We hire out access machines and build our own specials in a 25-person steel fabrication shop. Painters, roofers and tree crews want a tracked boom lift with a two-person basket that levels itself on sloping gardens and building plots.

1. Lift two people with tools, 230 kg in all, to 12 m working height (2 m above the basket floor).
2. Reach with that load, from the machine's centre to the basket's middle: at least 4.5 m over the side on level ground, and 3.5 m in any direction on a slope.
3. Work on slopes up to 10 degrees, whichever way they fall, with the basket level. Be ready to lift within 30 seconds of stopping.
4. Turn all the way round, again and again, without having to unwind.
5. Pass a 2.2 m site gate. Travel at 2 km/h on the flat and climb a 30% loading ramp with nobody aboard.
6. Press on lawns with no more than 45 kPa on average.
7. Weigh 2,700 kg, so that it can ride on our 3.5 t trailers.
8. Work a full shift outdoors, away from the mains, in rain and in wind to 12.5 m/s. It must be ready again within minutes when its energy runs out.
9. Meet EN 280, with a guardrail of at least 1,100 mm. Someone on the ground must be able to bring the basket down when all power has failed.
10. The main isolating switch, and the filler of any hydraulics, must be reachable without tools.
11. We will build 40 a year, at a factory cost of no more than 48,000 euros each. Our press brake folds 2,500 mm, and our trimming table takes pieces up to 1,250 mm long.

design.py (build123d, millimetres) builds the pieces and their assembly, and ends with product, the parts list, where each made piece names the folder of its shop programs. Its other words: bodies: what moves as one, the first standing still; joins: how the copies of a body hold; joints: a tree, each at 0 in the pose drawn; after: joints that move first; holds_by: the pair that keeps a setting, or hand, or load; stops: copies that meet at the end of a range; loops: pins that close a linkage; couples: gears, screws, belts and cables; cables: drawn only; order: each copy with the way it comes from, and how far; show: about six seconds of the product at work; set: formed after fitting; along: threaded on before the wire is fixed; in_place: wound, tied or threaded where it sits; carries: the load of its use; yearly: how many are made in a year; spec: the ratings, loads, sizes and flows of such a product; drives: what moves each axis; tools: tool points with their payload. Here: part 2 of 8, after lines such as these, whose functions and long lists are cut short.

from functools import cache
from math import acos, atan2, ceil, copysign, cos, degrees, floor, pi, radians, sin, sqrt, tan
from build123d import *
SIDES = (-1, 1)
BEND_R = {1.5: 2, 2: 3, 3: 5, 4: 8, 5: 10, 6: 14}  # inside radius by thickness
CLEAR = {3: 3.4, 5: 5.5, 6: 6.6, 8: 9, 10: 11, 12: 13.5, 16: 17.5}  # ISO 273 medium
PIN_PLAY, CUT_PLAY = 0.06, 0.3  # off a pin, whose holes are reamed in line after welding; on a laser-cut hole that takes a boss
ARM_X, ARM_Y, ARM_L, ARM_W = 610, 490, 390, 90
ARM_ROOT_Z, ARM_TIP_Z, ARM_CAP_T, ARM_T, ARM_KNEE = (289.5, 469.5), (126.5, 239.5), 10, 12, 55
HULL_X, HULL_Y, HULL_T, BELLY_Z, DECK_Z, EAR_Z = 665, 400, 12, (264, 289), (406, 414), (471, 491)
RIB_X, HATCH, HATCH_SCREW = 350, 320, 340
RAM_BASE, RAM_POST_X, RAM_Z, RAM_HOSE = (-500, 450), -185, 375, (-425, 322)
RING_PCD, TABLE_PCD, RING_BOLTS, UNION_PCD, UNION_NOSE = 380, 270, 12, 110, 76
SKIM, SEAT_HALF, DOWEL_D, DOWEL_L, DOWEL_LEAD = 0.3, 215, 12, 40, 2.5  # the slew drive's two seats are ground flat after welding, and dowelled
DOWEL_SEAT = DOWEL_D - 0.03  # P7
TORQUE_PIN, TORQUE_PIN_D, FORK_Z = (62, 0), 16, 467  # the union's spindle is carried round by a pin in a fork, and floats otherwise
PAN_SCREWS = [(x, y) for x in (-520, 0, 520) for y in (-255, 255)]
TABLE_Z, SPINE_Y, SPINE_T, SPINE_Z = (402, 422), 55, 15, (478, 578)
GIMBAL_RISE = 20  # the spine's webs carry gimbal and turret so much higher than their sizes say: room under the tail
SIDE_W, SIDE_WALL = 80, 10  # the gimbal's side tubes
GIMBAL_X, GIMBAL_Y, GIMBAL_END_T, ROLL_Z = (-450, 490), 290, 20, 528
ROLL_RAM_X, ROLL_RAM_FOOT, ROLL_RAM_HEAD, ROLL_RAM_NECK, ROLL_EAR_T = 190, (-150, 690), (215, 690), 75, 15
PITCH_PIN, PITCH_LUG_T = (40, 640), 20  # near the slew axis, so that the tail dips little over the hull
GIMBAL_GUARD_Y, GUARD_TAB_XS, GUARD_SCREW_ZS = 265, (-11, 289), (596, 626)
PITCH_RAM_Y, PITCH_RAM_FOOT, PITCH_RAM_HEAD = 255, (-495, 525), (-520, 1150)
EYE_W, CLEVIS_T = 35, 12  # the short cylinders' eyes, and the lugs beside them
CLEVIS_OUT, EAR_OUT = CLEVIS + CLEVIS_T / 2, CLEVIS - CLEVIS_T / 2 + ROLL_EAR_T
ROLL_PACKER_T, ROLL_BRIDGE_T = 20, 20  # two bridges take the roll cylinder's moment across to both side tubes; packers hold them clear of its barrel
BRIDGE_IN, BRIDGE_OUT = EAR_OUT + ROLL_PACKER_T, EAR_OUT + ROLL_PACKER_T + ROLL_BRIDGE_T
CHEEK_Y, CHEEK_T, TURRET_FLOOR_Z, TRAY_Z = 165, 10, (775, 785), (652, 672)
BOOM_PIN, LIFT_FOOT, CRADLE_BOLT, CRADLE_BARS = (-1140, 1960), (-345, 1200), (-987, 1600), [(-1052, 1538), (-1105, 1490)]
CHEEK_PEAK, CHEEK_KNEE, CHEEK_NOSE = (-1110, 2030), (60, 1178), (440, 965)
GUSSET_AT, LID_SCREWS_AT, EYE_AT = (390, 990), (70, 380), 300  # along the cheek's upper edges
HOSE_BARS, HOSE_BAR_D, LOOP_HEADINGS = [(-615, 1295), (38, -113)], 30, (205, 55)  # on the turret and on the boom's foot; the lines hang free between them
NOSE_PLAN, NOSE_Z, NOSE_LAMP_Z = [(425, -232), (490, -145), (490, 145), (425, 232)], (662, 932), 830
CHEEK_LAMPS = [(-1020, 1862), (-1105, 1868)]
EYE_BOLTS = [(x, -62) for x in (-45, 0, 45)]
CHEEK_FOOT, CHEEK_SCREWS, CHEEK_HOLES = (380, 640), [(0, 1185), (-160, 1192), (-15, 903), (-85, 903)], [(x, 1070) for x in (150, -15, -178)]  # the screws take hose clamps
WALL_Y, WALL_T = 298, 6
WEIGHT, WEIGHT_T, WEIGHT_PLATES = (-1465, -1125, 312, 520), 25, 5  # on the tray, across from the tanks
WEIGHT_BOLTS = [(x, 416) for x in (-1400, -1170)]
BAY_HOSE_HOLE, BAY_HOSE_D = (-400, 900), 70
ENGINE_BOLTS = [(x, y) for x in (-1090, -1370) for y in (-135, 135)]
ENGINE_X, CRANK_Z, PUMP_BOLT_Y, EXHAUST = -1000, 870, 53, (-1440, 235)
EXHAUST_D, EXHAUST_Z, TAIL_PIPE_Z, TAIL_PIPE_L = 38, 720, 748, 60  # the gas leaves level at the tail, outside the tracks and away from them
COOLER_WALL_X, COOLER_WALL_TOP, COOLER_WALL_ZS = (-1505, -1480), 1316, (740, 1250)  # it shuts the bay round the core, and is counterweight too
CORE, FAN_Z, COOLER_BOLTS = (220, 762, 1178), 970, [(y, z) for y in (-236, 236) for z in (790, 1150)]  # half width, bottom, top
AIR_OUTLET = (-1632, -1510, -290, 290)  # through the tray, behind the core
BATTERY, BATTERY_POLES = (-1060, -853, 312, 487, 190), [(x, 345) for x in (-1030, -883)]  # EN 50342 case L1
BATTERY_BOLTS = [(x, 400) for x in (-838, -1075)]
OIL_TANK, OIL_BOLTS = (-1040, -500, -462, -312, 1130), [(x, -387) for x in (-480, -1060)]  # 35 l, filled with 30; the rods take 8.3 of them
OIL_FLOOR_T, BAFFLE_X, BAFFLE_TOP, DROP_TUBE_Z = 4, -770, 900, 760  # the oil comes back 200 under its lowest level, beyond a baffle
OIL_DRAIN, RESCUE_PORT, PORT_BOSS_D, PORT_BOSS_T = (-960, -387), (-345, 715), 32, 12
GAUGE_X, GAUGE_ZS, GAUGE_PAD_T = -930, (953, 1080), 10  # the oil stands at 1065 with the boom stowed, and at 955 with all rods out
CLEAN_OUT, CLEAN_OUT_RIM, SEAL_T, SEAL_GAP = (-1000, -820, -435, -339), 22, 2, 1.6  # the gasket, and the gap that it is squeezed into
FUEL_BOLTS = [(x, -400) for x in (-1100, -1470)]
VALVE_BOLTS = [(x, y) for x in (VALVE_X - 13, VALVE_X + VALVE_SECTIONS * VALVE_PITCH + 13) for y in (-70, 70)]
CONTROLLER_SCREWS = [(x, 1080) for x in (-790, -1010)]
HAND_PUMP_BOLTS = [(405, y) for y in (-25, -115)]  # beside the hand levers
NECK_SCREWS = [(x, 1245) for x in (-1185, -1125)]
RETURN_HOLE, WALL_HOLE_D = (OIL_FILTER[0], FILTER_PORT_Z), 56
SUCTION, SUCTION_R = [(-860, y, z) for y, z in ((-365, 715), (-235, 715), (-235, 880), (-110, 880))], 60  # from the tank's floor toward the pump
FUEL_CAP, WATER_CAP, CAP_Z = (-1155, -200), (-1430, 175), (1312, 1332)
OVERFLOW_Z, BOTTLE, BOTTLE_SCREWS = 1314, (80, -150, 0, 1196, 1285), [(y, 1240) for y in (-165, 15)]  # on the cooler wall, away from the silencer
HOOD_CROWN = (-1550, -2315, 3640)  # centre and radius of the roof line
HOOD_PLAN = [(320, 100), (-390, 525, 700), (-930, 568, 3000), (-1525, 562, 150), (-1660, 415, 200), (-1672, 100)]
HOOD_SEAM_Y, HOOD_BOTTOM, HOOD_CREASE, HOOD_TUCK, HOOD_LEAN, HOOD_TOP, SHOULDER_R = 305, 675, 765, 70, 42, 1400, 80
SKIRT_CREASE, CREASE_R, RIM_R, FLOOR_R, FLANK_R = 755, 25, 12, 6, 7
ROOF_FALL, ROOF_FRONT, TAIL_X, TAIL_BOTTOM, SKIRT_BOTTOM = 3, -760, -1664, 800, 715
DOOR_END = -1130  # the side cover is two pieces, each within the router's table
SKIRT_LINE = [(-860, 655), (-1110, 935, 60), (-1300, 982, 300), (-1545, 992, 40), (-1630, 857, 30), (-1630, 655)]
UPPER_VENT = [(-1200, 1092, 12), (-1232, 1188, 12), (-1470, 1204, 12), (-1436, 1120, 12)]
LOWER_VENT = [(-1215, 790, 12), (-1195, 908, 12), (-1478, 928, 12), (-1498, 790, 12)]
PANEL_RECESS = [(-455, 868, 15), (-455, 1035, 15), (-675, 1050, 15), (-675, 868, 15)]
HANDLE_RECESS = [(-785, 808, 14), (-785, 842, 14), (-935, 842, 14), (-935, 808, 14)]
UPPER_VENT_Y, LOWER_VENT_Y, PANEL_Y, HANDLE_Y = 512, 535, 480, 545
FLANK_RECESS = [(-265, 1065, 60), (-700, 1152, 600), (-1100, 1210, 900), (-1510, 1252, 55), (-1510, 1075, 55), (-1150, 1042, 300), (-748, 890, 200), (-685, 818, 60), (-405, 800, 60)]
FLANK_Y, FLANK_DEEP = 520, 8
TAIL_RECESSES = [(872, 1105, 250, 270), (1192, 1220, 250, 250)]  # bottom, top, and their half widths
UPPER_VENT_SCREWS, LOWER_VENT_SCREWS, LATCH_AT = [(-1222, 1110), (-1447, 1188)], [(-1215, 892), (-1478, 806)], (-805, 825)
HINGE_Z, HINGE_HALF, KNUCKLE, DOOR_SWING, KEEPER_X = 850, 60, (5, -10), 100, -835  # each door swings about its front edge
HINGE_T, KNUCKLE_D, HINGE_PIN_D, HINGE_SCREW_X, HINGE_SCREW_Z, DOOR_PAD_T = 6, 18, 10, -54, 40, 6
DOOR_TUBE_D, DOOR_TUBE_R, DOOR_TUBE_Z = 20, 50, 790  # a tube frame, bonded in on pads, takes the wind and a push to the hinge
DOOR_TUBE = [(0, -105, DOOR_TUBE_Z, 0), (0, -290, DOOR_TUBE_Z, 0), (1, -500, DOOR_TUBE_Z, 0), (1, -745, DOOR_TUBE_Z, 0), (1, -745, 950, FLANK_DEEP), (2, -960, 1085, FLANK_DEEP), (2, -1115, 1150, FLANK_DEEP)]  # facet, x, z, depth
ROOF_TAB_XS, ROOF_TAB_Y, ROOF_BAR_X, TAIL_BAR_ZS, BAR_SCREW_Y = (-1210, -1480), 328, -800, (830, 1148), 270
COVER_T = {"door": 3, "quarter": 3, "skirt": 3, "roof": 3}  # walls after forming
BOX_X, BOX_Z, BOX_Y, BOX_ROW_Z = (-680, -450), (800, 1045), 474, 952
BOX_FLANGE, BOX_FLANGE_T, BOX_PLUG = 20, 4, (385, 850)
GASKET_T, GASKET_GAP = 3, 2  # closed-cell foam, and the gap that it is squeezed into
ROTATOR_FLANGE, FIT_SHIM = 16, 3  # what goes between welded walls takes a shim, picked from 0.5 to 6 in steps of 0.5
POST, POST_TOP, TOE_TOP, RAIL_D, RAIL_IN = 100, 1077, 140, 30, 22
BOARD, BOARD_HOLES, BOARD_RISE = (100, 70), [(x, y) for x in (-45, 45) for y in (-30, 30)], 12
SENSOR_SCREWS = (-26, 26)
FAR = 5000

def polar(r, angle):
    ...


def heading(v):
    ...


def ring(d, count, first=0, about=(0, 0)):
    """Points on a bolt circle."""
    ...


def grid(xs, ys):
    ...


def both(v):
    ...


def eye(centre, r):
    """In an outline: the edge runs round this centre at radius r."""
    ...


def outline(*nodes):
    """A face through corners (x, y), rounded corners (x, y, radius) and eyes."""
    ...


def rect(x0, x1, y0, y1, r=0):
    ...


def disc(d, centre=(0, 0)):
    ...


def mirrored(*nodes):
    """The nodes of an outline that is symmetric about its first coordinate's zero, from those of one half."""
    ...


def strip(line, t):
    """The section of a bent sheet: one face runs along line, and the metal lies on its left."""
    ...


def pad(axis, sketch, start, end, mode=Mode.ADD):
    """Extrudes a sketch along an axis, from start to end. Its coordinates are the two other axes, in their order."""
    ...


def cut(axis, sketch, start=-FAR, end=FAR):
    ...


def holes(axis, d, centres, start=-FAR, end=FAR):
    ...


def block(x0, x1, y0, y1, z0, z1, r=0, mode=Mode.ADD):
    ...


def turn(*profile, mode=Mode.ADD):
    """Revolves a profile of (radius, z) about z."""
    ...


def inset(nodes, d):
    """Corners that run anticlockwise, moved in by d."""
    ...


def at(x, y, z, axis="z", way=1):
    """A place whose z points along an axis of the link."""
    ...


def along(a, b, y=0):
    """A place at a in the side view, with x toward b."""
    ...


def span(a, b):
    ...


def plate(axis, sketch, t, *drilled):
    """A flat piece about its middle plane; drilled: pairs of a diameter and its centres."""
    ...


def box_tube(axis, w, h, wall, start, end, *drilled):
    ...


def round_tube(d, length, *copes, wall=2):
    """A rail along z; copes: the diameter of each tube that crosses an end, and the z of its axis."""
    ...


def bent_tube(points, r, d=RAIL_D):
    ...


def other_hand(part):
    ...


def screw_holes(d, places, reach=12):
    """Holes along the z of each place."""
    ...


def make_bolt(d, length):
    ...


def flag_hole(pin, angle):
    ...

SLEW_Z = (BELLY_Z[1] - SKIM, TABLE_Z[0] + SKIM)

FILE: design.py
@cache
def make_hull_side():
    end = HULL_X - HULL_T
    return plate("y", outline(*mirrored((end, BELLY_Z[1]), (end, EAR_Z[0]), (ARM_X - 55, EAR_Z[0]), (440, DECK_Z[1] + 6, 60))), HULL_T, (40, [RAM_HOSE]))


@cache
def make_hull_end():
    return plate("x", outline(*mirrored((HULL_Y, BELLY_Z[1]), (HULL_Y, EAR_Z[0]), (300, EAR_Z[0]), (235, DECK_Z[1], 40))), HULL_T)


@cache
def make_hull_rib():
    y = HULL_Y - HULL_T
    return plate("x", rect(-y, y, BELLY_Z[1], DECK_Z[0]), HULL_T, (60, [(y, 345) for y in both(235)]))


HATCH_SCREWS = grid((-300, 0, 300), both(HATCH_SCREW))


def make_deck():
    x, y = HULL_X - HULL_T, HULL_Y - HULL_T
    return plate("z", rect(-x, x, -y, y) - rect(-HATCH, HATCH, -HATCH, HATCH, 30), DECK_Z[1] - DECK_Z[0], (8, HATCH_SCREWS))


@cache
def make_hatch_cover():
    """One half, so that it comes off from under the gimbal."""
    return plate("z", rect(-355, 355, 0.5, 360, 8) - disc(410), 3, (CLEAR[8], [p for p in HATCH_SCREWS if p[1] > 0]))


def make_belly_pan():
    top = BELLY_Z[0]
    with BuildPart() as pan:  # guards the hoses under the rotary union
        pad("x", strip([(-280, top - 4), (-222, top - 4), (-170, top - 60), (170, top - 60), (222, top - 4), (280, top - 4)], 4), -560, 560)
        holes("z", CLEAR[8], PAN_SCREWS)
    return pan.part


@cache
def make_hull_ear():
    shape = outline((-55, 300 - ARM_Y), (55, 300 - ARM_Y), (55, HULL_Y - ARM_Y), eye((0, 0), 45), (-55, HULL_Y - ARM_Y))
    return plate("z", shape, EAR_Z[1] - EAR_Z[0], (40, [(0, 0)]), (8, flag_hole((0, 0), -90)))


@cache
def make_ram_lug():
    back = HULL_Y - RAM_BASE[1]
    return plate("z", outline((-40, back), (52, back), eye((0, 0), 30)), CLEVIS_T, (30, [(0, 0)]), (8, flag_hole((0, 0), -45)))


@cache
def make_tow_eye():
    shape = outline((600, -145, 15), eye((745, 0), 50), (600, 145, 15)) - outline((685, -42, 10), eye((745, 0), 26), (685, 42, 10))
    return plate("z", shape, 12)


def make_slew_housing():
    with BuildPart() as housing:
        turn((110, SLEW_Z[0]), (210, SLEW_Z[0]), (210, 385, 8), (165.1, 385), (165.1, 299.8), (110, 299.8))
        pad("x", disc(104, (235, 345)), -180, 170)  # worm
        pad("x", rect(192, 278, 302, 388, 22), -305, -180)  # orbital motor with brake
        holes("z", 16, ring(RING_PCD, RING_BOLTS, 15), SLEW_Z[0], SLEW_Z[0] + 32)
        holes("z", DOWEL_D + 0.05, ring(RING_PCD, 2), SLEW_Z[0], SLEW_Z[0] + DOWEL_L / 2 + 2)
    return housing.part


def make_slew_ring():
    with BuildPart() as output:
        turn((110, 300), (165, 300), (165, SLEW_Z[1]), (110, SLEW_Z[1]))
        holes("z", 16, ring(TABLE_PCD, RING_BOLTS, 15), SLEW_Z[1] - 34, SLEW_Z[1])
        holes("z", DOWEL_D + 0.05, ring(TABLE_PCD, 2), SLEW_Z[1] - DOWEL_L / 2 - 2, SLEW_Z[1])
    return output.part


def make_union_body():
    with BuildPart() as body:
        turn((0, 235), (UNION_NOSE / 2, 235), (UNION_NOSE / 2, SLEW_Z[0]), (66, SLEW_Z[0]), (66, 392), (40.05, 392), (40.05, 319.8), (0, 319.8))
        holes("z", 8, ring(UNION_PCD, 4, 45), SLEW_Z[0], SLEW_Z[0] + 20)
    return body.part


def make_union_spindle():
    with BuildPart() as spindle:
        pad("z", disc(80), 320, 430)
        block(-42, 42, -48, 48, 430, 500, 8)  # ports
        block(40, TORQUE_PIN[0] + 10, -10, 10, 430, 450, 4)
        pad("z", disc(TORQUE_PIN_D, TORQUE_PIN), 450, FORK_Z + 15)
        pad("z", disc(56), 500, 545)  # slip ring and slew encoder
    return spindle.part


# ---------------------------------------------------------------- slew table and gimbal
GIMBAL_IN = (GIMBAL_X[0] + GIMBAL_END_T, GIMBAL_X[1] - GIMBAL_END_T)
SHORT_BOSS = ARM_TIP_Z[1] - ARM_TIP_Z[0]
PITCH_Y = GIMBAL_Y - SIDE_W  # the outer faces of the pitch lugs
PITCH_BOSS, PITCH_BORE = 2 * (PITCH_Y - PITCH_LUG_T - 1), 43
ROLL_BOSS_XS = (GIMBAL_IN[0] + 1 + SHORT_BOSS / 2, GIMBAL_IN[1] - 1 - SHORT_BOSS / 2)


def table_blank():
    return plate("z", disc(400), TABLE_Z[1] - TABLE_Z[0], (150, [(0, 0)]), (CLEAR[16], ring(TABLE_PCD, RING_BOLTS, 15)))


def make_slew_table():
    with BuildPart() as table:
        add(table_blank())
        cut("z", disc(FAR), -FAR, SKIM - (TABLE_Z[1] - TABLE_Z[0]) / 2)
        holes("z", DOWEL_SEAT, ring(TABLE_PCD, 2))
    return table.part


def make_union_fork():
    x, slot = TORQUE_PIN[0], TORQUE_PIN_D / 2 + 0.15
    return plate("z", rect(x - 12, x + 38, -SPINE_Y, SPINE_Y) - rect(0, x + 14, -slot, slot, 6), 10)


@cache
def make_spine_web():
    (rear, front), (low, high), foot = (GIMBAL_IN[0] + 4, GIMBAL_IN[1] - 4), SPINE_Z, TABLE_Z[1] - GIMBAL_RISE
    return plate("y", outline((-185, foot), (185, foot), (260, low, 40), (front, low), (front, high), (rear, high), (rear, low), (-260, low, 40)), SPINE_T)


@cache
def make_spine_plate():
    return plate("x", rect(-SPINE_Y, SPINE_Y, *SPINE_Z), 12, (66 + CUT_PLAY, [(0, ROLL_Z)]))


@cache
def make_roll_mast():
    """Slotted over the spine's webs, so that it is their bulkhead too; the cylinder's long neck leaves it a wide throat."""
    y, z, low, face = SPINE_Y + SPINE_T, SPINE_Z[1], TABLE_Z[1] + 24, ROLL_RAM_FOOT[0] + ROLL_RAM_NECK - 10
    shape = outline((-y - 25, low, 5), (y + 22, low, 5), (y + 22, z + 24, 10), (face, z + 48, 30), (face - 12, z + 100, 30), eye(ROLL_RAM_FOOT, 31), (-192, z + 56, 30), (-185, z + 20, 30))
    slots = Sketch([rect(*sorted((s * SPINE_Y, s * y)), 0, z) for s in SIDES])
    return plate("x", shape - slots, ROLL_EAR_T, (30, [ROLL_RAM_FOOT]), (8, flag_hole(ROLL_RAM_FOOT, -90)))


def make_spine_sole():
    rear, front = ROLL_RAM_X + EAR_OUT, ROLL_BOSS_XS[1] - SHORT_BOSS / 2 + 3
    return plate("z", rect(rear, front, -SPINE_Y, SPINE_Y), 12, (14, [((rear + front) / 2, 0)]))  # with a drain


@cache
def make_gimbal_end():
    return plate("x", rect(-GIMBAL_Y, GIMBAL_Y, SPINE_Z[0] - 3, SPINE_Z[1] + 2, 6), GIMBAL_END_T, (40, [(0, ROLL_Z)]), (8, flag_hole((0, ROLL_Z), -90)))


@cache
def make_gimbal_side():
    return box_tube("x", SIDE_W, SPINE_Z[1] - SPINE_Z[0], SIDE_WALL, *GIMBAL_IN, ("y", 6.6, [(0, 0)]))


GUARD_SCREWS = grid(GUARD_TAB_XS, GUARD_SCREW_ZS)


@cache
def make_gimbal_guard():
    """It comes off for the pitch pin."""
    return plate("y", outline((-330, SPINE_Z[1]), (320, SPINE_Z[1]), (320, 670, 10), (-330, 670, 10)), 4, (CLEAR[8], GUARD_SCREWS))


@cache
def make_guard_tab():
    return plate("y", outline(*mirrored((15, SPINE_Z[1]), (15, GUARD_SCREW_ZS[1] + 15, 5))), 12, (8, grid([0], GUARD_SCREW_ZS)))


def roll_ear(t):
    """It stands on the side tube and reaches down its inner face; its throat clears the cylinder's gland."""
    inner, top, r = GIMBAL_Y - SIDE_W, SPINE_Z[1], 2 * SIDE_WALL
    shape = outline((inner, top - 78), (inner, top, r), (GIMBAL_GUARD_Y, top), (GIMBAL_GUARD_Y, 670, 30), eye(ROLL_RAM_HEAD, 31), (181, 628, 30), (150, 585, 30), (185, top - 78))
    return plate("x", shape, t, (30, [ROLL_RAM_HEAD]))


@cache
def make_roll_ear():
    return roll_ear(ROLL_EAR_T)


@cache
def make_roll_packer():
    return roll_ear(ROLL_PACKER_T)


@cache
def make_roll_bridge():
    """Arched over the spine; it dips under a cheek, and under the way in of the cylinder's foot pin."""
    inner, out, top, r = GIMBAL_Y - SIDE_W, GIMBAL_GUARD_Y, SPINE_Z[1], 2 * SIDE_WALL
    low, arch = top - 78, top + 16
    shape = outline((inner, low), (inner, top, r), (out, top), (out, 670, 30), eye(ROLL_RAM_HEAD, 31), (184, 668, 15), (155, 668, 25), (110, 705, 40), (10, 705, 80), (-130, 632, 60), (-out, 620, 10),
                    (-out, top), (-inner, top, r), (-inner, low), (-185, low, 10), (-105, arch, 50), (100, arch, 50), (160, low, 10))
    return plate("x", shape, ROLL_BRIDGE_T, (30, [ROLL_RAM_HEAD]), (8, flag_hole(ROLL_RAM_HEAD, -60)))


@cache
def make_pitch_lug():
    """On the flat of the side tube's inner face, and butted to a roll bridge."""
    x, low, front = PITCH_PIN[0], SPINE_Z[0] + 2 * SIDE_WALL, ROLL_RAM_X - BRIDGE_OUT
    return plate("y", outline((x - 90, low, 8), (front, low), (front, 610), eye(PITCH_PIN, 45)), PITCH_LUG_T, (40, [PITCH_PIN]), (8, flag_hole(PITCH_PIN, -90)))


@cache
def make_pitch_ram_lug():
    return plate("y", outline((GIMBAL_X[0], 476), (GIMBAL_X[0], 548), eye(PITCH_RAM_FOOT, 27)), CLEVIS_T, (30, [PITCH_RAM_FOOT]), (8, flag_hole(PITCH_RAM_FOOT, -45)))


# ---------------------------------------------------------------- turret
CHEEK_OUT = CHEEK_Y + CHEEK_T
RAKE, BROW = along(CHEEK_PEAK, CHEEK_KNEE), along(CHEEK_KNEE, CHEEK_NOSE)
NOSE_LAMPS = [Plane((*tuple((Vector(a) + Vector(b)) / 2)[:2], NOSE_LAMP_Z), x_dir=(0, 0, 1), z_dir=polar(1, heading(Vector(b) - Vector(a)) - 90)).location for a, b in (NOSE_PLAN[:2], NOSE_PLAN[2:])]
TURRET_SENSOR = Pos(-250, 0, TURRET_FLOOR_Z[1])


@cache
def make_cheek():
    low = TURRET_FLOOR_Z[0]
    shape = outline((-1205, 2030), CHEEK_PEAK, CHEEK_KNEE, CHEEK_NOSE, eye(CHEEK_FOOT, 55), (290, 700, 60), (250, low, 40), (115, low, 30), eye(PITCH_PIN, 55), (-60, low, 30),
                    (-600, low, 20), (-600, TRAY_Z[1]), (COOLER_WALL_X[1], TRAY_Z[1]), (COOLER_WALL_X[1], 740), (-760, 790, 100), (-650, 900, 100), (-650, 1345, 110), (-1020, 1575, 30), (-1205, 1890))
    with BuildPart() as cheek:
        pad("y", shape, -CHEEK_T / 2, CHEEK_T / 2)
        holes("y", 40, [BOOM_PIN, LIFT_FOOT])
        holes("y", 66 + CUT_PLAY, [PITCH_PIN])
        holes("y", 8, flag_hole(BOOM_PIN, -90) + flag_hole(LIFT_FOOT, -90) + CHEEK_SCREWS)
        holes("y", 14, CHEEK_HOLES)
        holes("y", CLEAR[8], CHEEK_LAMPS)
        holes("y", 10, [CRADLE_BOLT])
        holes("y", BAY_HOSE_D, [BAY_HOSE_HOLE])  # hoses to the bays
        screw_holes(6, [BROW * Pos(x, 0, 0) for x in LID_SCREWS_AT], 20)
    return cheek.part


@cache
def make_cheek_flange():
    return plate("z", rect(0, span(CHEEK_PEAK, CHEEK_KNEE), -27.5, 27.5, 3), 8)


@cache
def make_cheek_gusset():
    return plate("x", outline((0, -8), (50, -8), (50, -20), (8, -200), (0, -200)), 8)


@cache
def make_cheek_ring():
    return plate("y", disc(68), 15, (40, [(0, 0)]))


def make_head_board():
    return plate("x", rect(-228, 228, 1890, 2030, 8), 6)


def make_turret_floor():
    front = NOSE_PLAN[1][0] - 4
    shape = outline((-642, -CHEEK_Y), (450, -CHEEK_Y), (front, -120), (front, 120), (450, CHEEK_Y), (-642, CHEEK_Y))
    sensor = [(TURRET_SENSOR.position.X + x, 0) for x in SENSOR_SCREWS]
    return plate("z", shape - rect(-450, -340, -60, 60, 30), TURRET_FLOOR_Z[1] - TURRET_FLOOR_Z[0], (10, VALVE_BOLTS), (8, HAND_PUMP_BOLTS), (6, sensor))


def make_back_web():
    return plate("x", rect(-CHEEK_Y, CHEEK_Y, TRAY_Z[1], 1260) - rect(-110, 110, 930, 1130, 40), 8)


def make_front_web():
    return plate("x", rect(-CHEEK_Y, CHEEK_Y, 1010, 1170), 8)


def make_nose():
    with BuildPart() as nose:
        pad("z", strip(NOSE_PLAN, 4), *NOSE_Z)
        screw_holes(CLEAR[8], NOSE_LAMPS)
    return nose.part


@cache
def make_lamp_seat():
    return plate("z", disc(24), 8, (8, [(0, 0)]))


def make_nose_lid():
    return plate("z", outline((15, -196, 10), (425, -196, 10), (490, -140, 10), (490, 140, 10), (425, 196, 10), (15, 196, 10)), 3, (CLEAR[6], grid(LID_SCREWS_AT, both(CHEEK_Y + CHEEK_T / 2))))


@cache
def make_side_shelf():
    with BuildPart() as shelf:
        pad("x", strip([(0, -35), (57, -35), (57, 35), (0, 35)], 3), -230, 230)
    return shelf.part


@cache
def make_eye_seat():
    return plate("y", rect(-70, 70, -86, -38, 10), 25, (12, EYE_BOLTS))


@cache
def make_lifting_eye():
    shape = outline((-72, -84, 12), (72, -84, 12), (82, 5, 30), (45, 58, 30), (-45, 58, 30), (-82, 5, 30)) - outline((-48, -30, 12), (48, -30, 12), (56, 0, 15), (32, 34, 15), (-32, 34, 15), (-56, 0, 15))
    return plate("y", shape, 12, (CLEAR[12], EYE_BOLTS))


@cache
def make_ram_gusset():
    z = PITCH_RAM_HEAD[1]
    return plate("x", outline((0, z - 150), (0, z + 56), (117, z + 56, 8), (117, z - 42, 8)), 10)


@cache
def make_ram_cheek():
    return plate("y", rect(-50, 50, -36, 54), CLEVIS_T, (30, [(0, 0)]), (8, flag_hole((0, 0), 90)))


@cache
def make_cradle_arm():
    return plate("y", outline(eye(CRADLE_BOLT, 28), eye(CRADLE_BARS[1], 24)), 10, (CLEAR[10], [CRADLE_BOLT]))


@cache
def make_cradle_bar():
    return round_tube(30, 2 * CHEEK_OUT)


def make_hose_bar():
    return round_tube(HOSE_BAR_D, 2 * CHEEK_Y)


BUMPER_EDGE = [(-945, 592, 30), (-1550, 592, 120), (-1698, 430, 160)]


def across_both(*nodes):
    """A plan outline from its half at +y."""
    return outline(*nodes, *((n[0], -n[1], *n[2:]) for n in reversed(nodes)))


def make_engine_tray():
    shape = across_both((-600, WALL_Y - 1, 0), (-330, WALL_Y - 1), (-330, 410, 30), (-520, 472, 200), (-870, 497, 20), *BUMPER_EDGE)
    return plate("z", shape - rect(*AIR_OUTLET, 20), TRAY_Z[1] - TRAY_Z[0], (10, ENGINE_BOLTS + BATTERY_BOLTS + OIL_BOLTS + FUEL_BOLTS), (16, WEIGHT_BOLTS), (PORT_BOSS_D + 8, [OIL_DRAIN]))


@cache
def make_bumper():
    shape = across_both((-918, 535), *BUMPER_EDGE) - across_both((-800, 535), (-1515, 535, 80), (-1635, 405, 100))
    return plate("z", shape, 20)


@cache
def make_counterweight():
    return plate("z", rect(*WEIGHT, 25), WEIGHT_T, (CLEAR[16], WEIGHT_BOLTS))


COOLER_WALL_SCREWS = grid([sum(COOLER_WALL_X) / 2], COOLER_WALL_ZS)


def make_cooler_wall():
    (half, low, high), t, y = CORE, COOLER_WALL_X[1] - COOLER_WALL_X[0], WALL_Y - FIT_SHIM
    with BuildPart() as wall:
        pad("x", rect(-y, y, TRAY_Z[1], COOLER_WALL_TOP) - rect(-half - 2, half + 2, low - 2, high + 2, 8), -t / 2, t / 2)
        holes("x", 10, COOLER_BOLTS)
        holes("x", 6, BOTTLE_SCREWS)
        holes("x", EXHAUST_D + 12, [(EXHAUST[1], EXHAUST_Z)])
        for s in SIDES:
            holes("y", 10, grid([0], COOLER_WALL_ZS), *sorted((s * y, s * (y - 28))))
    return wall.part


@cache
def make_wall_shim():
    return plate("y", rect(*COOLER_WALL_X, TRAY_Z[1], COOLER_WALL_ZS[1] + 40, 3), FIT_SHIM, (CLEAR[10], COOLER_WALL_SCREWS))


# ---------------------------------------------------------------- hood
def roof_place(x, y, depth=0):
    """A place on the hood's roof, depth under its outside; z is the normal."""
    cx, cz, r = HOOD_CROWN
    fall = copysign(ROOF_FALL, y) * (abs(y) > HOOD_SEAM_Y)
    r -= max(abs(y) - HOOD_SEAM_Y, 0) * tan(radians(ROOF_FALL))
    return Pos(cx, y, cz) * Rot(0, 90 - degrees(acos((x - cx) / r)), 0) * Pos(0, 0, r) * Rot(-fall, 0, 0) * Pos(0, 0, -depth)


def tail_place(y, z, depth=0):
    lean = degrees(atan2(HOOD_LEAN, HOOD_TOP - HOOD_CREASE))
    return Pos(TAIL_X, y, HOOD_CREASE) * Rot(0, lean - 90, 0) * Pos(z - HOOD_CREASE, 0, -depth)


def roof_line(depth, front, bottom):
    """The hood's side view at its seams, depth inside."""
    cx, cz, r = HOOD_CROWN
    low, high = (tail_place(0, z, depth).position for z in (bottom, HOOD_TOP))
    with BuildSketch() as side:
        add(disc(2 * (r - depth), (cx, cz)) & outline((low.X, low.Z), (front, low.Z), (front, high.Z), (high.X, high.Z)))
        fillet(side.vertices().sort_by(Axis.Y)[-1], SHOULDER_R - depth)
    return side.face()


@cache
def hood_skin(depth, tuck):
    """The left side of the hood as a solid, depth inside its outer face; tuck draws its lower edge in."""
    cx, cz, r = HOOD_CROWN
    low, crease = HOOD_BOTTOM - 40, HOOD_CREASE if tuck else SKIRT_CREASE
    levels = inset([(500, low), (500, HOOD_TOP), (HOOD_LEAN, HOOD_TOP), (0, crease), (tuck * 1.25, low)], depth)[2:]
    roof = lambda y: (y, r - depth - (y - HOOD_SEAM_Y) * tan(radians(ROOF_FALL)))
    with BuildPart() as skin:
        loft([Plane.XY.offset(z) * outline(*inset(HOOD_PLAN, d)) for d, z, _ in levels], ruled=True)
        revolve(Plane((cx, 0, cz), x_dir=(0, 1, 0), z_dir=(1, 0, 0)) * outline((0, 2600), (700, 2600), roof(700), roof(0)), Axis((cx, 0, cz), (0, 1, 0)), mode=Mode.INTERSECT)
        cut("y", rect(-FAR, FAR, 0, FAR), 0, 270)
        top = skin.faces().filter_by(GeomType.CONE).sort_by(Axis.Z)[-1]
        fillet([e for e in top.edges() if e.center().Y > 275], SHOULDER_R - depth)
        if tuck:
            fillet([e for e in skin.edges() if e.center().Y > 275 and all(abs(v.Z - levels[1][1]) < 0.1 for v in e.vertices())], CREASE_R - depth)
    return skin.part


def recess(plane, nodes, depth, flare=40, deep=75):
    """A formed hollow whose floor lies on the plane, grown by depth."""
    grow = depth * tan(radians(90 - flare) / 2)
    floors = [plane.offset(h - depth) * outline(*inset(nodes, -grow - h * tan(radians(flare)))) for h in (0, deep)]
    return Solid.make_loft([f.outer_wire() for f in floors], ruled=True)


def side_recess(nodes, y, depth):
    return recess(Plane((0, y, 0), x_dir=(1, 0, 0), z_dir=(0, 1, 0)), [(x, -z, r) for x, z, r in reversed(nodes)], depth)


def flank_recess(depth, draft=32):
    """The bounds of the shallow panel that runs along door and quarter, grown by depth."""
    nodes = [(x, -z, r) for x, z, r in reversed(FLANK_RECESS)]
    rims = [Plane((0, FLANK_Y + h, 0), x_dir=(1, 0, 0), z_dir=(0, 1, 0)) * outline(*inset(nodes, -depth / cos(radians(draft)) - h * tan(radians(draft)))) for h in (-85, 60)]
    return Solid.make_loft([rim.outer_wire() for rim in rims], ruled=True)


def side_form(depth, tuck, recesses):
    with BuildPart() as form:
        add(hood_skin(depth, tuck))
        if tuck:
            bounds = flank_recess(depth)
            add(bounds - hood_skin(depth + FLANK_DEEP, tuck), mode=Mode.SUBTRACT)
            for level, r in ((depth, FLANK_R - depth), (depth + FLANK_DEEP, FLOOR_R + depth)):
                meeting = (bounds.shell(), hood_skin(level, tuck).shell())
                fillet([e for e in form.edges() if all(shell.distance_to(e @ 0.5) < 0.05 for shell in meeting)], r)
        for nodes, y in recesses:
            add(side_recess(nodes, y, depth), mode=Mode.SUBTRACT)
            sunk = lambda: form.faces().filter_by(Plane.XZ).sort_by_distance(Vector(nodes[0][0], y, nodes[0][1]))[0]
            edge = set(sunk().edges())
            walls = [face for face in form.faces() if edge & set(face.edges())]
            fillet([e for wall in walls for e in wall.edges() if min(v.Y for v in e.vertices()) > y - depth + 0.1], RIM_R - depth)
            fillet(sunk().edges(), FLOOR_R + depth)
    return form.part


def skirt_patch(gap):
    return outline(*inset(SKIRT_LINE, gap))


def flank_place(facet, x, z, depth):
    """A place on a flat of the hood's left side, depth under its outside; z is the normal."""
    a, b = (Vector(n[:2]) for n in HOOD_PLAN[facet : facet + 2])
    lean = degrees(atan2(HOOD_LEAN, HOOD_TOP - HOOD_CREASE))
    return Pos(a + (b - a) * (x - a.X) / (b.X - a.X) + (0, 0, HOOD_CREASE)) * Rot(0, 0, heading(b - a)) * Rot(90 - lean, 0, 0) * Pos(0, z - HOOD_CREASE, -depth)


def door_edge(z):
    """The x at which the flat front of a door runs out on the hood's seam."""
    (x0, y0), (x1, y1, _) = HOOD_PLAN[:2]
    lean = HOOD_LEAN * (z - HOOD_CREASE) / (HOOD_TOP - HOOD_CREASE)
    return x0 + ((x1 - x0) * (HOOD_SEAM_Y - y0) - lean * span((x0, y0), (x1, y1))) / (y1 - y0)


DOOR_LEAN = degrees(atan2(door_edge(HOOD_CREASE) - door_edge(HOOD_TOP), HOOD_TOP - HOOD_CREASE))

DOOR_EDGES = {s: Pos(door_edge(HINGE_Z), s * HOOD_SEAM_Y, HINGE_Z) * Rot(0, -DOOR_LEAN, 0) * Rot(90 - 90 * s, 0, 0) for s in SIDES}
DOOR_FLAT = Rot(0, 0, -degrees(atan2(HOOD_PLAN[1][1] - HOOD_PLAN[0][1], (HOOD_PLAN[0][0] - HOOD_PLAN[1][0]) * cos(radians(DOOR_LEAN)))))
HINGE_SCREWS = [DOOR_FLAT * at(HINGE_SCREW_X, -COVER_T["door"], z, "y") for z in both(HINGE_SCREW_Z)]
LATCH_D, CAM_Z = 22, (-29, -25)
SIDE_COVERS = {  # tuck, recesses, the x and the lowest z of its trimmed box
    "left door": (HOOD_TUCK, [(PANEL_RECESS, PANEL_Y), (HANDLE_RECESS, HANDLE_Y)], (DOOR_END, 0), HOOD_BOTTOM),
    "door": (HOOD_TUCK, [(HANDLE_RECESS, HANDLE_Y)], (DOOR_END, 0), HOOD_BOTTOM),
    "quarter": (HOOD_TUCK, [(UPPER_VENT, UPPER_VENT_Y)], (-1700, DOOR_END - 1), TAIL_BOTTOM),
    "skirt": (0, [(LOWER_VENT, LOWER_VENT_Y)], (-1700, 0), SKIRT_BOTTOM),
}


def vent_window(nodes, screws):
    """The opening behind a grille, with a corner left for each screw."""
    near = lambda n: min(span(n[:2], s) for s in screws) < 40
    corners = inset([n[:2] for n in nodes], 12)
    out = []
    for k, n in enumerate(corners):
        ways = [(Vector(m[:2]) - Vector(n[:2])).normalized() for m in (corners[k - 1], corners[(k + 1) % 4])]
        out += [(*tuple(Vector(n[:2]) + w * 42)[:2], 11) for w in ways] if near(nodes[k]) else [(*n[:2], 11)]
    return outline(*out)


def cover_windows(kind):
    return {"left door": [outline(*((x, z, 11) for x, z, _ in inset(PANEL_RECESS, 14)))], "quarter": [vent_window(UPPER_VENT, UPPER_VENT_SCREWS)], "skirt": [vent_window(LOWER_VENT, LOWER_VENT_SCREWS)]}.get(kind, [])


@cache
def side_cover(kind):
    tuck, recesses, (rear, front), bottom = SIDE_COVERS[kind]
    t = COVER_T[kind.split()[-1]]
    with BuildPart() as cover:
        add(side_form(0, tuck, recesses))
        add(side_form(t, tuck, recesses), mode=Mode.SUBTRACT)
        block(rear, front, HOOD_SEAM_Y, FAR, bottom, FAR, mode=Mode.INTERSECT)
        if kind == "skirt":
            pad("y", skirt_patch(1.5), 0, FAR, Mode.INTERSECT)
        else:
            cut("y", skirt_patch(-1.5))
        if kind == "quarter":
            screw_holes(CLEAR[6], [roof_place(x, ROOF_TAB_Y) for x in ROOF_TAB_XS])
        for window in cover_windows(kind):
            cut("y", window)
        if kind.endswith("door"):
            holes("y", LATCH_D + 0.5, [LATCH_AT])
            screw_holes(13, [DOOR_EDGES[1] * p for p in HINGE_SCREWS])  # for the heads, which bear on the root plate
        else:
            holes("y", CLEAR[6], UPPER_VENT_SCREWS if kind == "quarter" else LOWER_VENT_SCREWS)
    return cover.part


def make_left_door():
    return side_cover("left door")


def make_right_door():
    return other_hand(side_cover("door"))


def make_left_quarter():
    return side_cover("quarter")


def make_right_quarter():
    return other_hand(side_cover("quarter"))


def make_left_skirt():
    return side_cover("skirt")


def make_right_skirt():
    return other_hand(side_cover("skirt"))


ROOF_PULL = Pos(-1300, 0, 1100) * Rot(0, -40, 0)  # the rear cover is drawn as it lies on its tool
ROOF_SCREWS = [p for y in both(BAR_SCREW_Y) for p in (roof_place(ROOF_BAR_X, y), *(tail_place(y, z) for z in TAIL_BAR_ZS))]
ROOF_TABS = [roof_place(x, s * ROOF_TAB_Y) for s in SIDES for x in ROOF_TAB_XS]
ROOF_TRIM = [(ROOF_PULL.inverse() * p).position.X for p in (tail_place(0, TAIL_BOTTOM), roof_place(ROOF_FRONT, 0))]
CAP_HOLE, CAP_PLACES = 60, [ROOF_PULL.inverse() * Pos(roof_place(*cap).position) for cap in (FUEL_CAP, WATER_CAP)]


def roof_form(depth, beyond=80):
    with BuildPart() as form:
        pad("y", roof_line(depth, ROOF_FRONT + beyond, TAIL_BOTTOM - beyond), -HOOD_SEAM_Y - 20, HOOD_SEAM_Y + 20)
        for bottom, top, low, high in TAIL_RECESSES:
            panel = [(0, -low, 12), (top - bottom, -high, 12), (top - bottom, high, 12), (0, low, 12)]
            add(recess(Plane(tail_place(0, bottom, 10)), panel, depth, 65, 20), mode=Mode.SUBTRACT)
    return form.part.moved(ROOF_PULL.inverse())


def make_rear_cover():
    with BuildPart() as cover:
        add(roof_form(0))
        add(roof_form(COVER_T["roof"]), mode=Mode.SUBTRACT)
        block(*ROOF_TRIM, 3 - HOOD_SEAM_Y, HOOD_SEAM_Y - 3, -FAR, FAR, mode=Mode.INTERSECT)
        screw_holes(CAP_HOLE, CAP_PLACES)
        screw_holes(CLEAR[6], [ROOF_PULL.inverse() * p for p in ROOF_SCREWS])
    return cover.part


def make_tail_strip():
    wing = [(SKIRT_LINE[-1][0] - 6, 433), (TAIL_X + 1, 368)]
    with BuildPart() as tail:
        pad("z", strip([*wing, *((x, -y) for x, y in reversed(wing))], 3), TRAY_Z[1] + 40, TAIL_BOTTOM - 6)
        holes("x", EXHAUST_D + CUT_PLAY, [(EXHAUST[1], TAIL_PIPE_Z)])
    return tail.part


def make_tail_pipe():
    return round_tube(EXHAUST_D, TAIL_PIPE_L)


BOX_SCREWS = grid((BOX_X[0] - BOX_FLANGE / 2, BOX_X[1] + BOX_FLANGE / 2), (BOX_Z[0] + 10, sum(BOX_Z) / 2, BOX_Z[1] - 10))


@cache
def make_bay_wall():
    front = [(door_edge(z) - 18, z) for z in (780, HOOD_TOP)]
    pin, slot = PITCH_RAM_HEAD, SUCTION[0][0]
    with BuildPart() as wall:
        pad("y", roof_line(8, 0, TRAY_Z[1] - 60) & outline((-FAR, SKIRT_BOTTOM), (-1630, SKIRT_BOTTOM), (-1630, TRAY_Z[1]), (-170, TRAY_Z[1]), *front, (-FAR, HOOD_TOP)), -WALL_T / 2, WALL_T / 2)
        cut("y", rect(-1430, -1270, 740, 1220, 30) + rect(-1185, -1080, 740, 1220, 30) + rect(-1030, -730, 880, 985, 30) + rect(slot - 25, slot + 25, 692, 1075, 20))
        cut("y", rect(pin[0] - 30, pin[0] + 30, pin[1] - 30, HOOD_TOP, 20))  # the way in of a pitch ram's pin
        holes("y", WALL_HOLE_D, [BAY_HOSE_HOLE, RETURN_HOLE])  # cables and hoses
        holes("y", 6, BOX_SCREWS + CONTROLLER_SCREWS)
        holes("y", CLEAR[6], NECK_SCREWS)
        holes("y", CLEAR[10], COOLER_WALL_SCREWS)
    return wall.part


@cache
def make_bay_front():
    return plate("x", rect(0, WALL_Y - CHEEK_OUT, 790, 965), 4)


@cache
def make_hood_bar():
    return plate("z", rect(-15, 15, -WALL_Y, WALL_Y), 15, (6, [(0, y) for y in both(BAR_SCREW_Y)]))


@cache
def make_roof_tab():
    reach = ROOF_TAB_Y - WALL_Y - WALL_T - (COVER_T["door"] + 10) * sin(radians(ROOF_FALL))
    return plate("z", rect(-18, 18, -reach / cos(radians(ROOF_FALL)), 16, 3), 10, (6, [(0, 0)]))


def grille(nodes, screws):
    face = outline(*inset(nodes, 4))
    window = vent_window(nodes, screws)
    box = window.bounding_box()
    slots = [rect(x, x + 50, z, z + 9, 3) for x in range(int(box.min.X) - 8, int(box.max.X), 56) for z in range(int(box.min.Y) + 3, int(box.max.Y), 12)]
    slots += [rect(x, x + 22, z, z + 9, 3) for x in range(int(box.min.X) - 8, int(box.max.X), 28) for z in range(int(box.min.Y) + 3, int(box.max.Y), 12)]
    kept = []
    for slot in slots:
        if all(window.is_inside(v) for v in slot.vertices()) and not any(k.is_inside(slot.center()) for k in kept):
            kept.append(slot)
    return plate("y", face - Sketch(kept), 1.5, (CLEAR[6], screws))


@cache
def make_upper_grille():
    return grille(UPPER_VENT, UPPER_VENT_SCREWS)


@cache
def make_lower_grille():
    return grille(LOWER_VENT, LOWER_VENT_SCREWS)


@cache
def make_hinge_leaf():
    """The half of a door's hinge that is welded to the bay wall; z runs along the door's edge."""
    inside, middle = WALL_Y - HOOD_SEAM_Y, HINGE_HALF / 2 + 0.2
    with BuildPart() as leaf:
        block(-55, KNUCKLE[0], inside - HINGE_T, inside, -HINGE_HALF, HINGE_HALF)
        pad("z", disc(KNUCKLE_D, KNUCKLE), -HINGE_HALF, HINGE_HALF)
        holes("z", KNUCKLE_D + 8, [KNUCKLE], -middle, middle)
        pad("z", disc(HINGE_PIN_D, KNUCKLE), -middle, middle)
    return leaf.part


@cache
def make_hinge_flap():
    """Stepped under the root plate of the door's frame."""
    skin, inside = -COVER_T["door"], WALL_Y - HOOD_SEAM_Y - HINGE_T - KNUCKLE[1]
    seat, stop = skin - DOOR_PAD_T, Pos(*KNUCKLE) * Rot(0, 0, DOOR_SWING) * rect(-24, 0, inside - HINGE_T, inside)
    with BuildPart() as flap:
        pad("z", DOOR_FLAT * outline((-4, skin), (-20, skin), (-30, seat), (-76, seat), (-76, seat - HINGE_T), (-27, seat - HINGE_T), (-17, skin - HINGE_T), (-4, skin - HINGE_T)), -HINGE_HALF, HINGE_HALF)
        for section in (DOOR_FLAT * rect(-5, 4, skin - HINGE_T, skin), disc(KNUCKLE_D, KNUCKLE), stop):
            pad("z", section, -HINGE_HALF / 2, HINGE_HALF / 2)
        holes("z", HINGE_PIN_D + 0.1, [KNUCKLE])
        screw_holes(6, HINGE_SCREWS, 14)
    return flap.part


DOOR_TUBE_LINE = [flank_place(facet, x, z, deep + COVER_T["door"] + DOOR_PAD_T + DOOR_TUBE_D / 2).position for facet, x, z, deep in DOOR_TUBE]
DOOR_PADS = [flank_place(facet, x, z, deep + COVER_T["door"] + DOOR_PAD_T / 2) for facet, x, z, deep in ((1, -650, DOOR_TUBE_Z - 3, 0), (2, -1092, 1140, FLANK_DEEP))]


def make_left_door_tube():
    return bent_tube(DOOR_TUBE_LINE, DOOR_TUBE_R, DOOR_TUBE_D)


def make_right_door_tube():
    return bent_tube([(p.X, -p.Y, p.Z) for p in DOOR_TUBE_LINE], DOOR_TUBE_R, DOOR_TUBE_D)


@cache
def make_root_plate():
    return plate("y", rect(-150, -32, *both(HINGE_HALF - 2), 8), DOOR_PAD_T, (CLEAR[6], grid([HINGE_SCREW_X], both(HINGE_SCREW_Z))))


@cache
def make_door_pad():
    return plate("z", rect(*both(45), *both(9), 4), DOOR_PAD_T)


@cache
def make_end_pad():
    return plate("z", rect(*both(26), *both(45), 8), DOOR_PAD_T)


@cache
def make_latch_body():
    with BuildPart() as body:
        turn((6.05, CAM_Z[1] + 0.2), (LATCH_D / 2, CAM_Z[1] + 0.2), (LATCH_D / 2, 0), (14, 0), (14, 8), (6.05, 8))
        cut("z", rect(-20, 2, -20, 2), 4, 8)  # a quarter turn for the handle's lug
    return body.part


@cache
def make_latch_handle():
    with BuildPart() as handle:
        turn((0, CAM_Z[1]), (6, CAM_Z[1]), (6, 8.2), (13, 8.2), (13, 35, 4), (0, 35))
        block(-4, 4, -4, 4, *CAM_Z)
        block(-12, -5, -2, 2, 4.2, 8.2)
        block(-110, 0, -9, 9, 22, 34, 8)
    return handle.part


@cache
def make_latch_cam():
    with BuildPart() as cam:
        pad("z", outline(eye((0, 0), 10), eye((-37, 0), 8)) - rect(-4, 4, -4, 4), *CAM_Z)
    return cam.part


@cache
def make_door_keeper():
    """The door shuts on its outer edge, and the latch's cam turns in behind it."""
    out, inner, z = HANDLE_Y - COVER_T["door"], HANDLE_Y + CAM_Z[1], LATCH_AT[1]
    return plate("x", outline((466, TRAY_Z[1]), (488, TRAY_Z[1]), (out, z - 13), (out, z + 13), (inner, z + 13, 4), (inner, z - 17, 10)), 10)


BOX_FACE = at(sum(BOX_X) / 2, BOX_Y, BOX_ROW_Z, "y", 1)
BOX_ROWS = (-46, 0, 46)
BOX_STOP, BOX_KEY, BOX_SOUNDER = grid([-60], BOX_ROWS)
BOX_TOGGLES, BOX_BOARD = grid((-15, 15, 45, 75), BOX_ROWS), (25, 110)  # start, enable, and one for each movement


def board_posts(centre):
    return [(centre[0] + x, centre[1] + y) for x, y in BOARD_HOLES]


def box_line(wall):
    return [(BOX_X[0] + 2, wall), (BOX_X[0] + 2, BOX_Y - 2), (BOX_X[1] - 2, BOX_Y - 2), (BOX_X[1] - 2, wall)]


def make_control_box():
    """Its rim stands on the bay wall, which is its back."""
    with BuildPart() as box:
        pad("z", strip(box_line(WALL_Y + WALL_T), 2), *BOX_Z)
        holes("x", 32.2, [BOX_PLUG], BOX_X[0] - 1, BOX_X[0] + 3)
        for d, centres in ((22.3, [BOX_STOP, BOX_KEY, BOX_SOUNDER]), (12.2, BOX_TOGGLES), (4.2, board_posts(BOX_BOARD))):
            screw_holes(d, [BOX_FACE * Pos(*c) for c in centres])
    return box.part


@cache
def make_box_end():
    a, b, c, d = box_line(WALL_Y + WALL_T)
    return plate("z", outline(a, (*b, BEND_R[2]), (*c, BEND_R[2]), d), 2)


def box_rim(t):
    shape = rect(BOX_X[0] - BOX_FLANGE, BOX_X[1] + BOX_FLANGE, BOX_Z[0] - BOX_FLANGE, BOX_Z[1] + BOX_FLANGE, 8) - rect(*BOX_X, *BOX_Z)
    return plate("y", shape, t, (CLEAR[6], BOX_SCREWS))


def make_box_flange():
    return box_rim(BOX_FLANGE_T)


def make_box_gasket():
    return box_rim(GASKET_T)


def make_key_switch():
    with BuildPart() as switch:
        turn((0, -45), (11, -45), (11, 0), (14.5, 0), (14.5, 10, 2), (0, 10))
        pad("y", rect(-11, 11, 14, 36, 8) + rect(-4, 4, 9, 15), -1.2, 1.2)
    return switch.part


def make_sounder():
    with BuildPart() as sounder:
        turn((0, -45), (11, -45), (11, 0), (14.5, 0), (14.5, 12, 3), (4, 12), (4, 9), (0, 9))
    return sounder.part


# ---------------------------------------------------------------- power unit
def feet(places, z, t=8, d=10):
    for p in places:
        pad("z", rect(p[0] - 17, p[0] + 17, p[1] - 17, p[1] + 17, 5), z, z + t)
    holes("z", CLEAR[d], places, z, z + t)


def make_engine():
    z = TRAY_Z[1]
    with BuildPart() as engine:
        block(-1400, -1060, -122, 122, z, z + 8)
        block(-1350, -1110, -105, 105, z + 8, 800, 20)  # sump on its rubber mounts
        block(-1400, -1060, -110, 110, 800, 1080, 15)
        block(-1385, -1075, -80, 80, 1080, 1180, 25)  # head and rocker cover
        pad("x", disc(290, (0, CRANK_Z)), -1062, ENGINE_X)  # flywheel housing
        pad("x", disc(110, (-160, 1010)), -1350, -1210)  # alternator
        pad("x", disc(80, (-145, 860)), -1230, -1120)  # starter
        pad("x", disc(130, (205, 1110)), -1340, -1120)  # silencer
        pad("y", disc(46, (-1230, 1090)), 70, 180)
        pad("x", disc(40, (EXHAUST[1], 1090)), EXHAUST[0] - 20, -1330)
        add(bent_tube([(*EXHAUST, 1090), (*EXHAUST, EXHAUST_Z), (EXHAUST[0] - 32, EXHAUST[1], EXHAUST_Z)], 28, EXHAUST_D))  # down pipe
        pad("y", disc(115, (-1160, 1215)), -120, 130)  # air cleaner
        pad("x", disc(120, (0, CRANK_Z)), -1425, -1398)  # crank pulley
        feet(ENGINE_BOLTS, z)
        holes("x", 10, [(y, CRANK_Z) for y in both(PUMP_BOLT_Y)], ENGINE_X - 24, ENGINE_X)
        holes("x", 50.8, [(0, CRANK_Z)], ENGINE_X - 30, ENGINE_X)  # SAE A pad with its splined coupling
    return engine.part


def make_pump():
    with BuildPart() as pump:
        pad("x", disc(50.7, (0, CRANK_Z)), ENGINE_X - 28, ENGINE_X)
        pad("x", outline(eye((-PUMP_BOLT_Y, CRANK_Z), 14), eye((0, CRANK_Z - 0.1), 48), eye((PUMP_BOLT_Y, CRANK_Z), 14), eye((0, CRANK_Z + 0.1), 48)), ENGINE_X, ENGINE_X + 12)
        pad("x", rect(-38, 38, CRANK_Z - 55, CRANK_Z + 55, 25), ENGINE_X + 12, ENGINE_X + 180)
        holes("x", CLEAR[10], [(y, CRANK_Z) for y in both(PUMP_BOLT_Y)])
    return pump.part


def make_cooler():
    """Its fan draws the bay's air in by the grilles, the hood's front and the open floor, and drives it through the core and down."""
    (half, low, high), face = CORE, COOLER_WALL_X[1]
    with BuildPart() as cooler:
        pad("x", rect(-half, half, low, high, 8), face - 85, face)
        pad("x", rect(-half - 30, half + 30, low - 12, high + 12, 8), face, face + 4)
        pad("x", disc(400, (0, FAN_Z)) - disc(385, (0, FAN_Z)), face, face + 40)  # fan shroud
        pad("x", disc(110, (0, FAN_Z)), face, face + 48)
        block(face, WATER_CAP[0] + 30, 100, WATER_CAP[1] + 30, high + 2, 1240, 3)  # header tank
        pad("z", disc(36, WATER_CAP), 1230, CAP_Z[1] + 20)
        holes("z", 28, [WATER_CAP], CAP_Z[1] - 22, FAR)  # down to the valve's seat
        pad("y", disc(8, (WATER_CAP[0], OVERFLOW_Z)), WATER_CAP[1] - 36, WATER_CAP[1] - 15)  # overflow
        holes("x", CLEAR[10], COOLER_BOLTS)
    return cooler.part


def make_overflow_bottle():
    (deep, right, left, low, high), face = BOTTLE, COOLER_WALL_X[1]
    with BuildPart() as bottle:
        block(face, face + deep, right, left, low, high, 12)
        pad("x", rect(right - 27, left + 27, low + 20, high - 20, 8), face, face + 6)
        pad("z", disc(40, (face + deep / 2, right + 40)), high, high + 16)
        holes("x", CLEAR[6], BOTTLE_SCREWS)
    return bottle.part


def make_fuel_tank():
    z = TRAY_Z[1]
    with BuildPart() as tank:
        block(-1455, -1115, -490, -312, z, 780, 20)
        block(-1415, -1260, -490, -312, 778, 1045, 20)
        block(-1180, -1115, -440, -312, 778, 1045, 20)
        block(-1415, -1115, -440, -312, 950, 1045, 20)
        feet(FUEL_BOLTS, z)
    return tank.part


def make_filler_neck():
    (x0, z), (x1, _) = NECK_SCREWS
    with BuildPart() as neck:
        pad("z", disc(36, FUEL_CAP) - disc(30, FUEL_CAP), 1180, CAP_Z[0] + 20)
        block(FUEL_CAP[0] - 3, FUEL_CAP[0] + 3, -WALL_Y, FUEL_CAP[1] - 16, z - 12, z + 12)
        block(x0 - 12, x1 + 12, -WALL_Y, 8 - WALL_Y, z - 12, z + 12)
        holes("y", 6, NECK_SCREWS)
    return neck.part


@cache
def make_filler_cap():
    with BuildPart() as cap:
        turn((18, 0), (40, 0), (40, 18, 5), (24, 30, 5), (0, 30), (0, 20), (18, 20))
    return cap.part


def make_pressure_cap():
    with BuildPart() as cap:
        add(make_filler_cap())
        turn((0, -22), (13, -22), (13, -18), (8, -18), (8, 20), (0, 20))  # the sprung valve, in the neck
    return cap.part


def make_battery():
    z, (*plan, high) = TRAY_Z[1], BATTERY
    with BuildPart() as battery:
        block(*plan, z, z + high - 18, 8)
        for pole in BATTERY_POLES:
            pad("z", disc(18, pole), z + high - 18, z + high)
        pad("z", disc(44, (plan[1] - 45, plan[3] - 35)), z + high - 18, z + high + 10)  # isolator
        feet(BATTERY_BOLTS, z)
    return battery.part


def oil_tank_wall():
    rear, front, _, _, top = OIL_TANK
    return plate("y", outline((rear, TRAY_Z[1] + OIL_FLOOR_T), (front, TRAY_Z[1] + OIL_FLOOR_T), (front, top, BEND_R[3]), (rear, top, BEND_R[3])), 3)


def make_oil_tank_side():
    with BuildPart() as side:
        add(oil_tank_wall())
        holes("y", CLEAR[10], grid([GAUGE_X], GAUGE_ZS))
    return side.part


def make_oil_port_side():
    with BuildPart() as side:
        add(oil_tank_wall())
        holes("y", RAIL_D + CUT_PLAY, [SUCTION[0][::2]])
    return side.part


def make_oil_baffle():
    """Its lower corners let the last oil through to the drain."""
    out, inner, z = OIL_TANK[2] + 3, OIL_TANK[3] - 3, TRAY_Z[1] + OIL_FLOOR_T
    return plate("x", outline((out + 25, z), (inner - 25, z), (inner, z + 25), (inner, BAFFLE_TOP), (out, BAFFLE_TOP), (out, z + 25)), 3)


@cache
def make_port_boss():
    return plate("z", disc(PORT_BOSS_D), PORT_BOSS_T, (16, [(0, 0)]))


def make_drain_plug():
    with BuildPart() as plug:
        turn((0, -12), (8, -12), (8, 0), (11, 0), (11, 4.5), (0, 4.5))
        cut("z", outline(*ring(8 / cos(pi / 6), 6)), -3, 4.5)
    return plug.part


def make_suction_union():
    with BuildPart() as union:
        turn((4.5, -12), (8, -12), (8, 12), (6, 12), (6, 26), (4.5, 26))
        pad("z", outline(*ring(22 / cos(pi / 6), 6)) - disc(9), 0, 8)
    return union.part


def gauge_plate(half, t, d):
    return plate("y", outline(*(eye((GAUGE_X, z), half) for z in GAUGE_ZS)), t, (d, grid([GAUGE_X], GAUGE_ZS)))


def make_gauge_pad():
    return gauge_plate(20, GAUGE_PAD_T, 10)


def make_level_gauge():
    return gauge_plate(17, 16, 10.2)


@cache
def make_gauge_bolt():
    with BuildPart() as bolt:
        add(make_bolt(10, 25))
        holes("z", 4, [(0, 0)], -25, -6)
        holes("x", 3, [(0, -8)])
    return bolt.part


CLEAN_OUT_SCREWS = grid((CLEAN_OUT[0] - 11, sum(CLEAN_OUT[:2]) / 2, CLEAN_OUT[1] + 11), (CLEAN_OUT[2] - 11, CLEAN_OUT[3] + 11))


def clean_out_plate(t, d, window=True):
    rim = rect(*(c + w * CLEAN_OUT_RIM for c, w in zip(CLEAN_OUT, 2 * SIDES)), 10)
    return plate("z", rim - rect(*CLEAN_OUT, 20) if window else rim, t, (d, CLEAN_OUT_SCREWS))


def make_cover_seat():
    return clean_out_plate(10, 6)


def make_tank_gasket():
    return clean_out_plate(SEAL_T, CLEAR[6])


def make_tank_cover():
    return clean_out_plate(5, CLEAR[6], False)


def make_suction_pipe():
    return bent_tube(SUCTION, SUCTION_R)


def make_oil_tank_floor():
    """All four walls stand on it and are welded round; its ends are the tank's feet."""
    rear, front, out, inner, _ = OIL_TANK
    shape = outline((rear - 38, out - 2, 5), (front + 6, out - 2, 5), (front + 38, out + 40, 5), (front + 38, inner + 3, 5), (rear - 38, inner + 3, 5))
    return plate("z", shape, OIL_FLOOR_T, (CLEAR[10], OIL_BOLTS), (CLEAR[16], [OIL_DRAIN]))
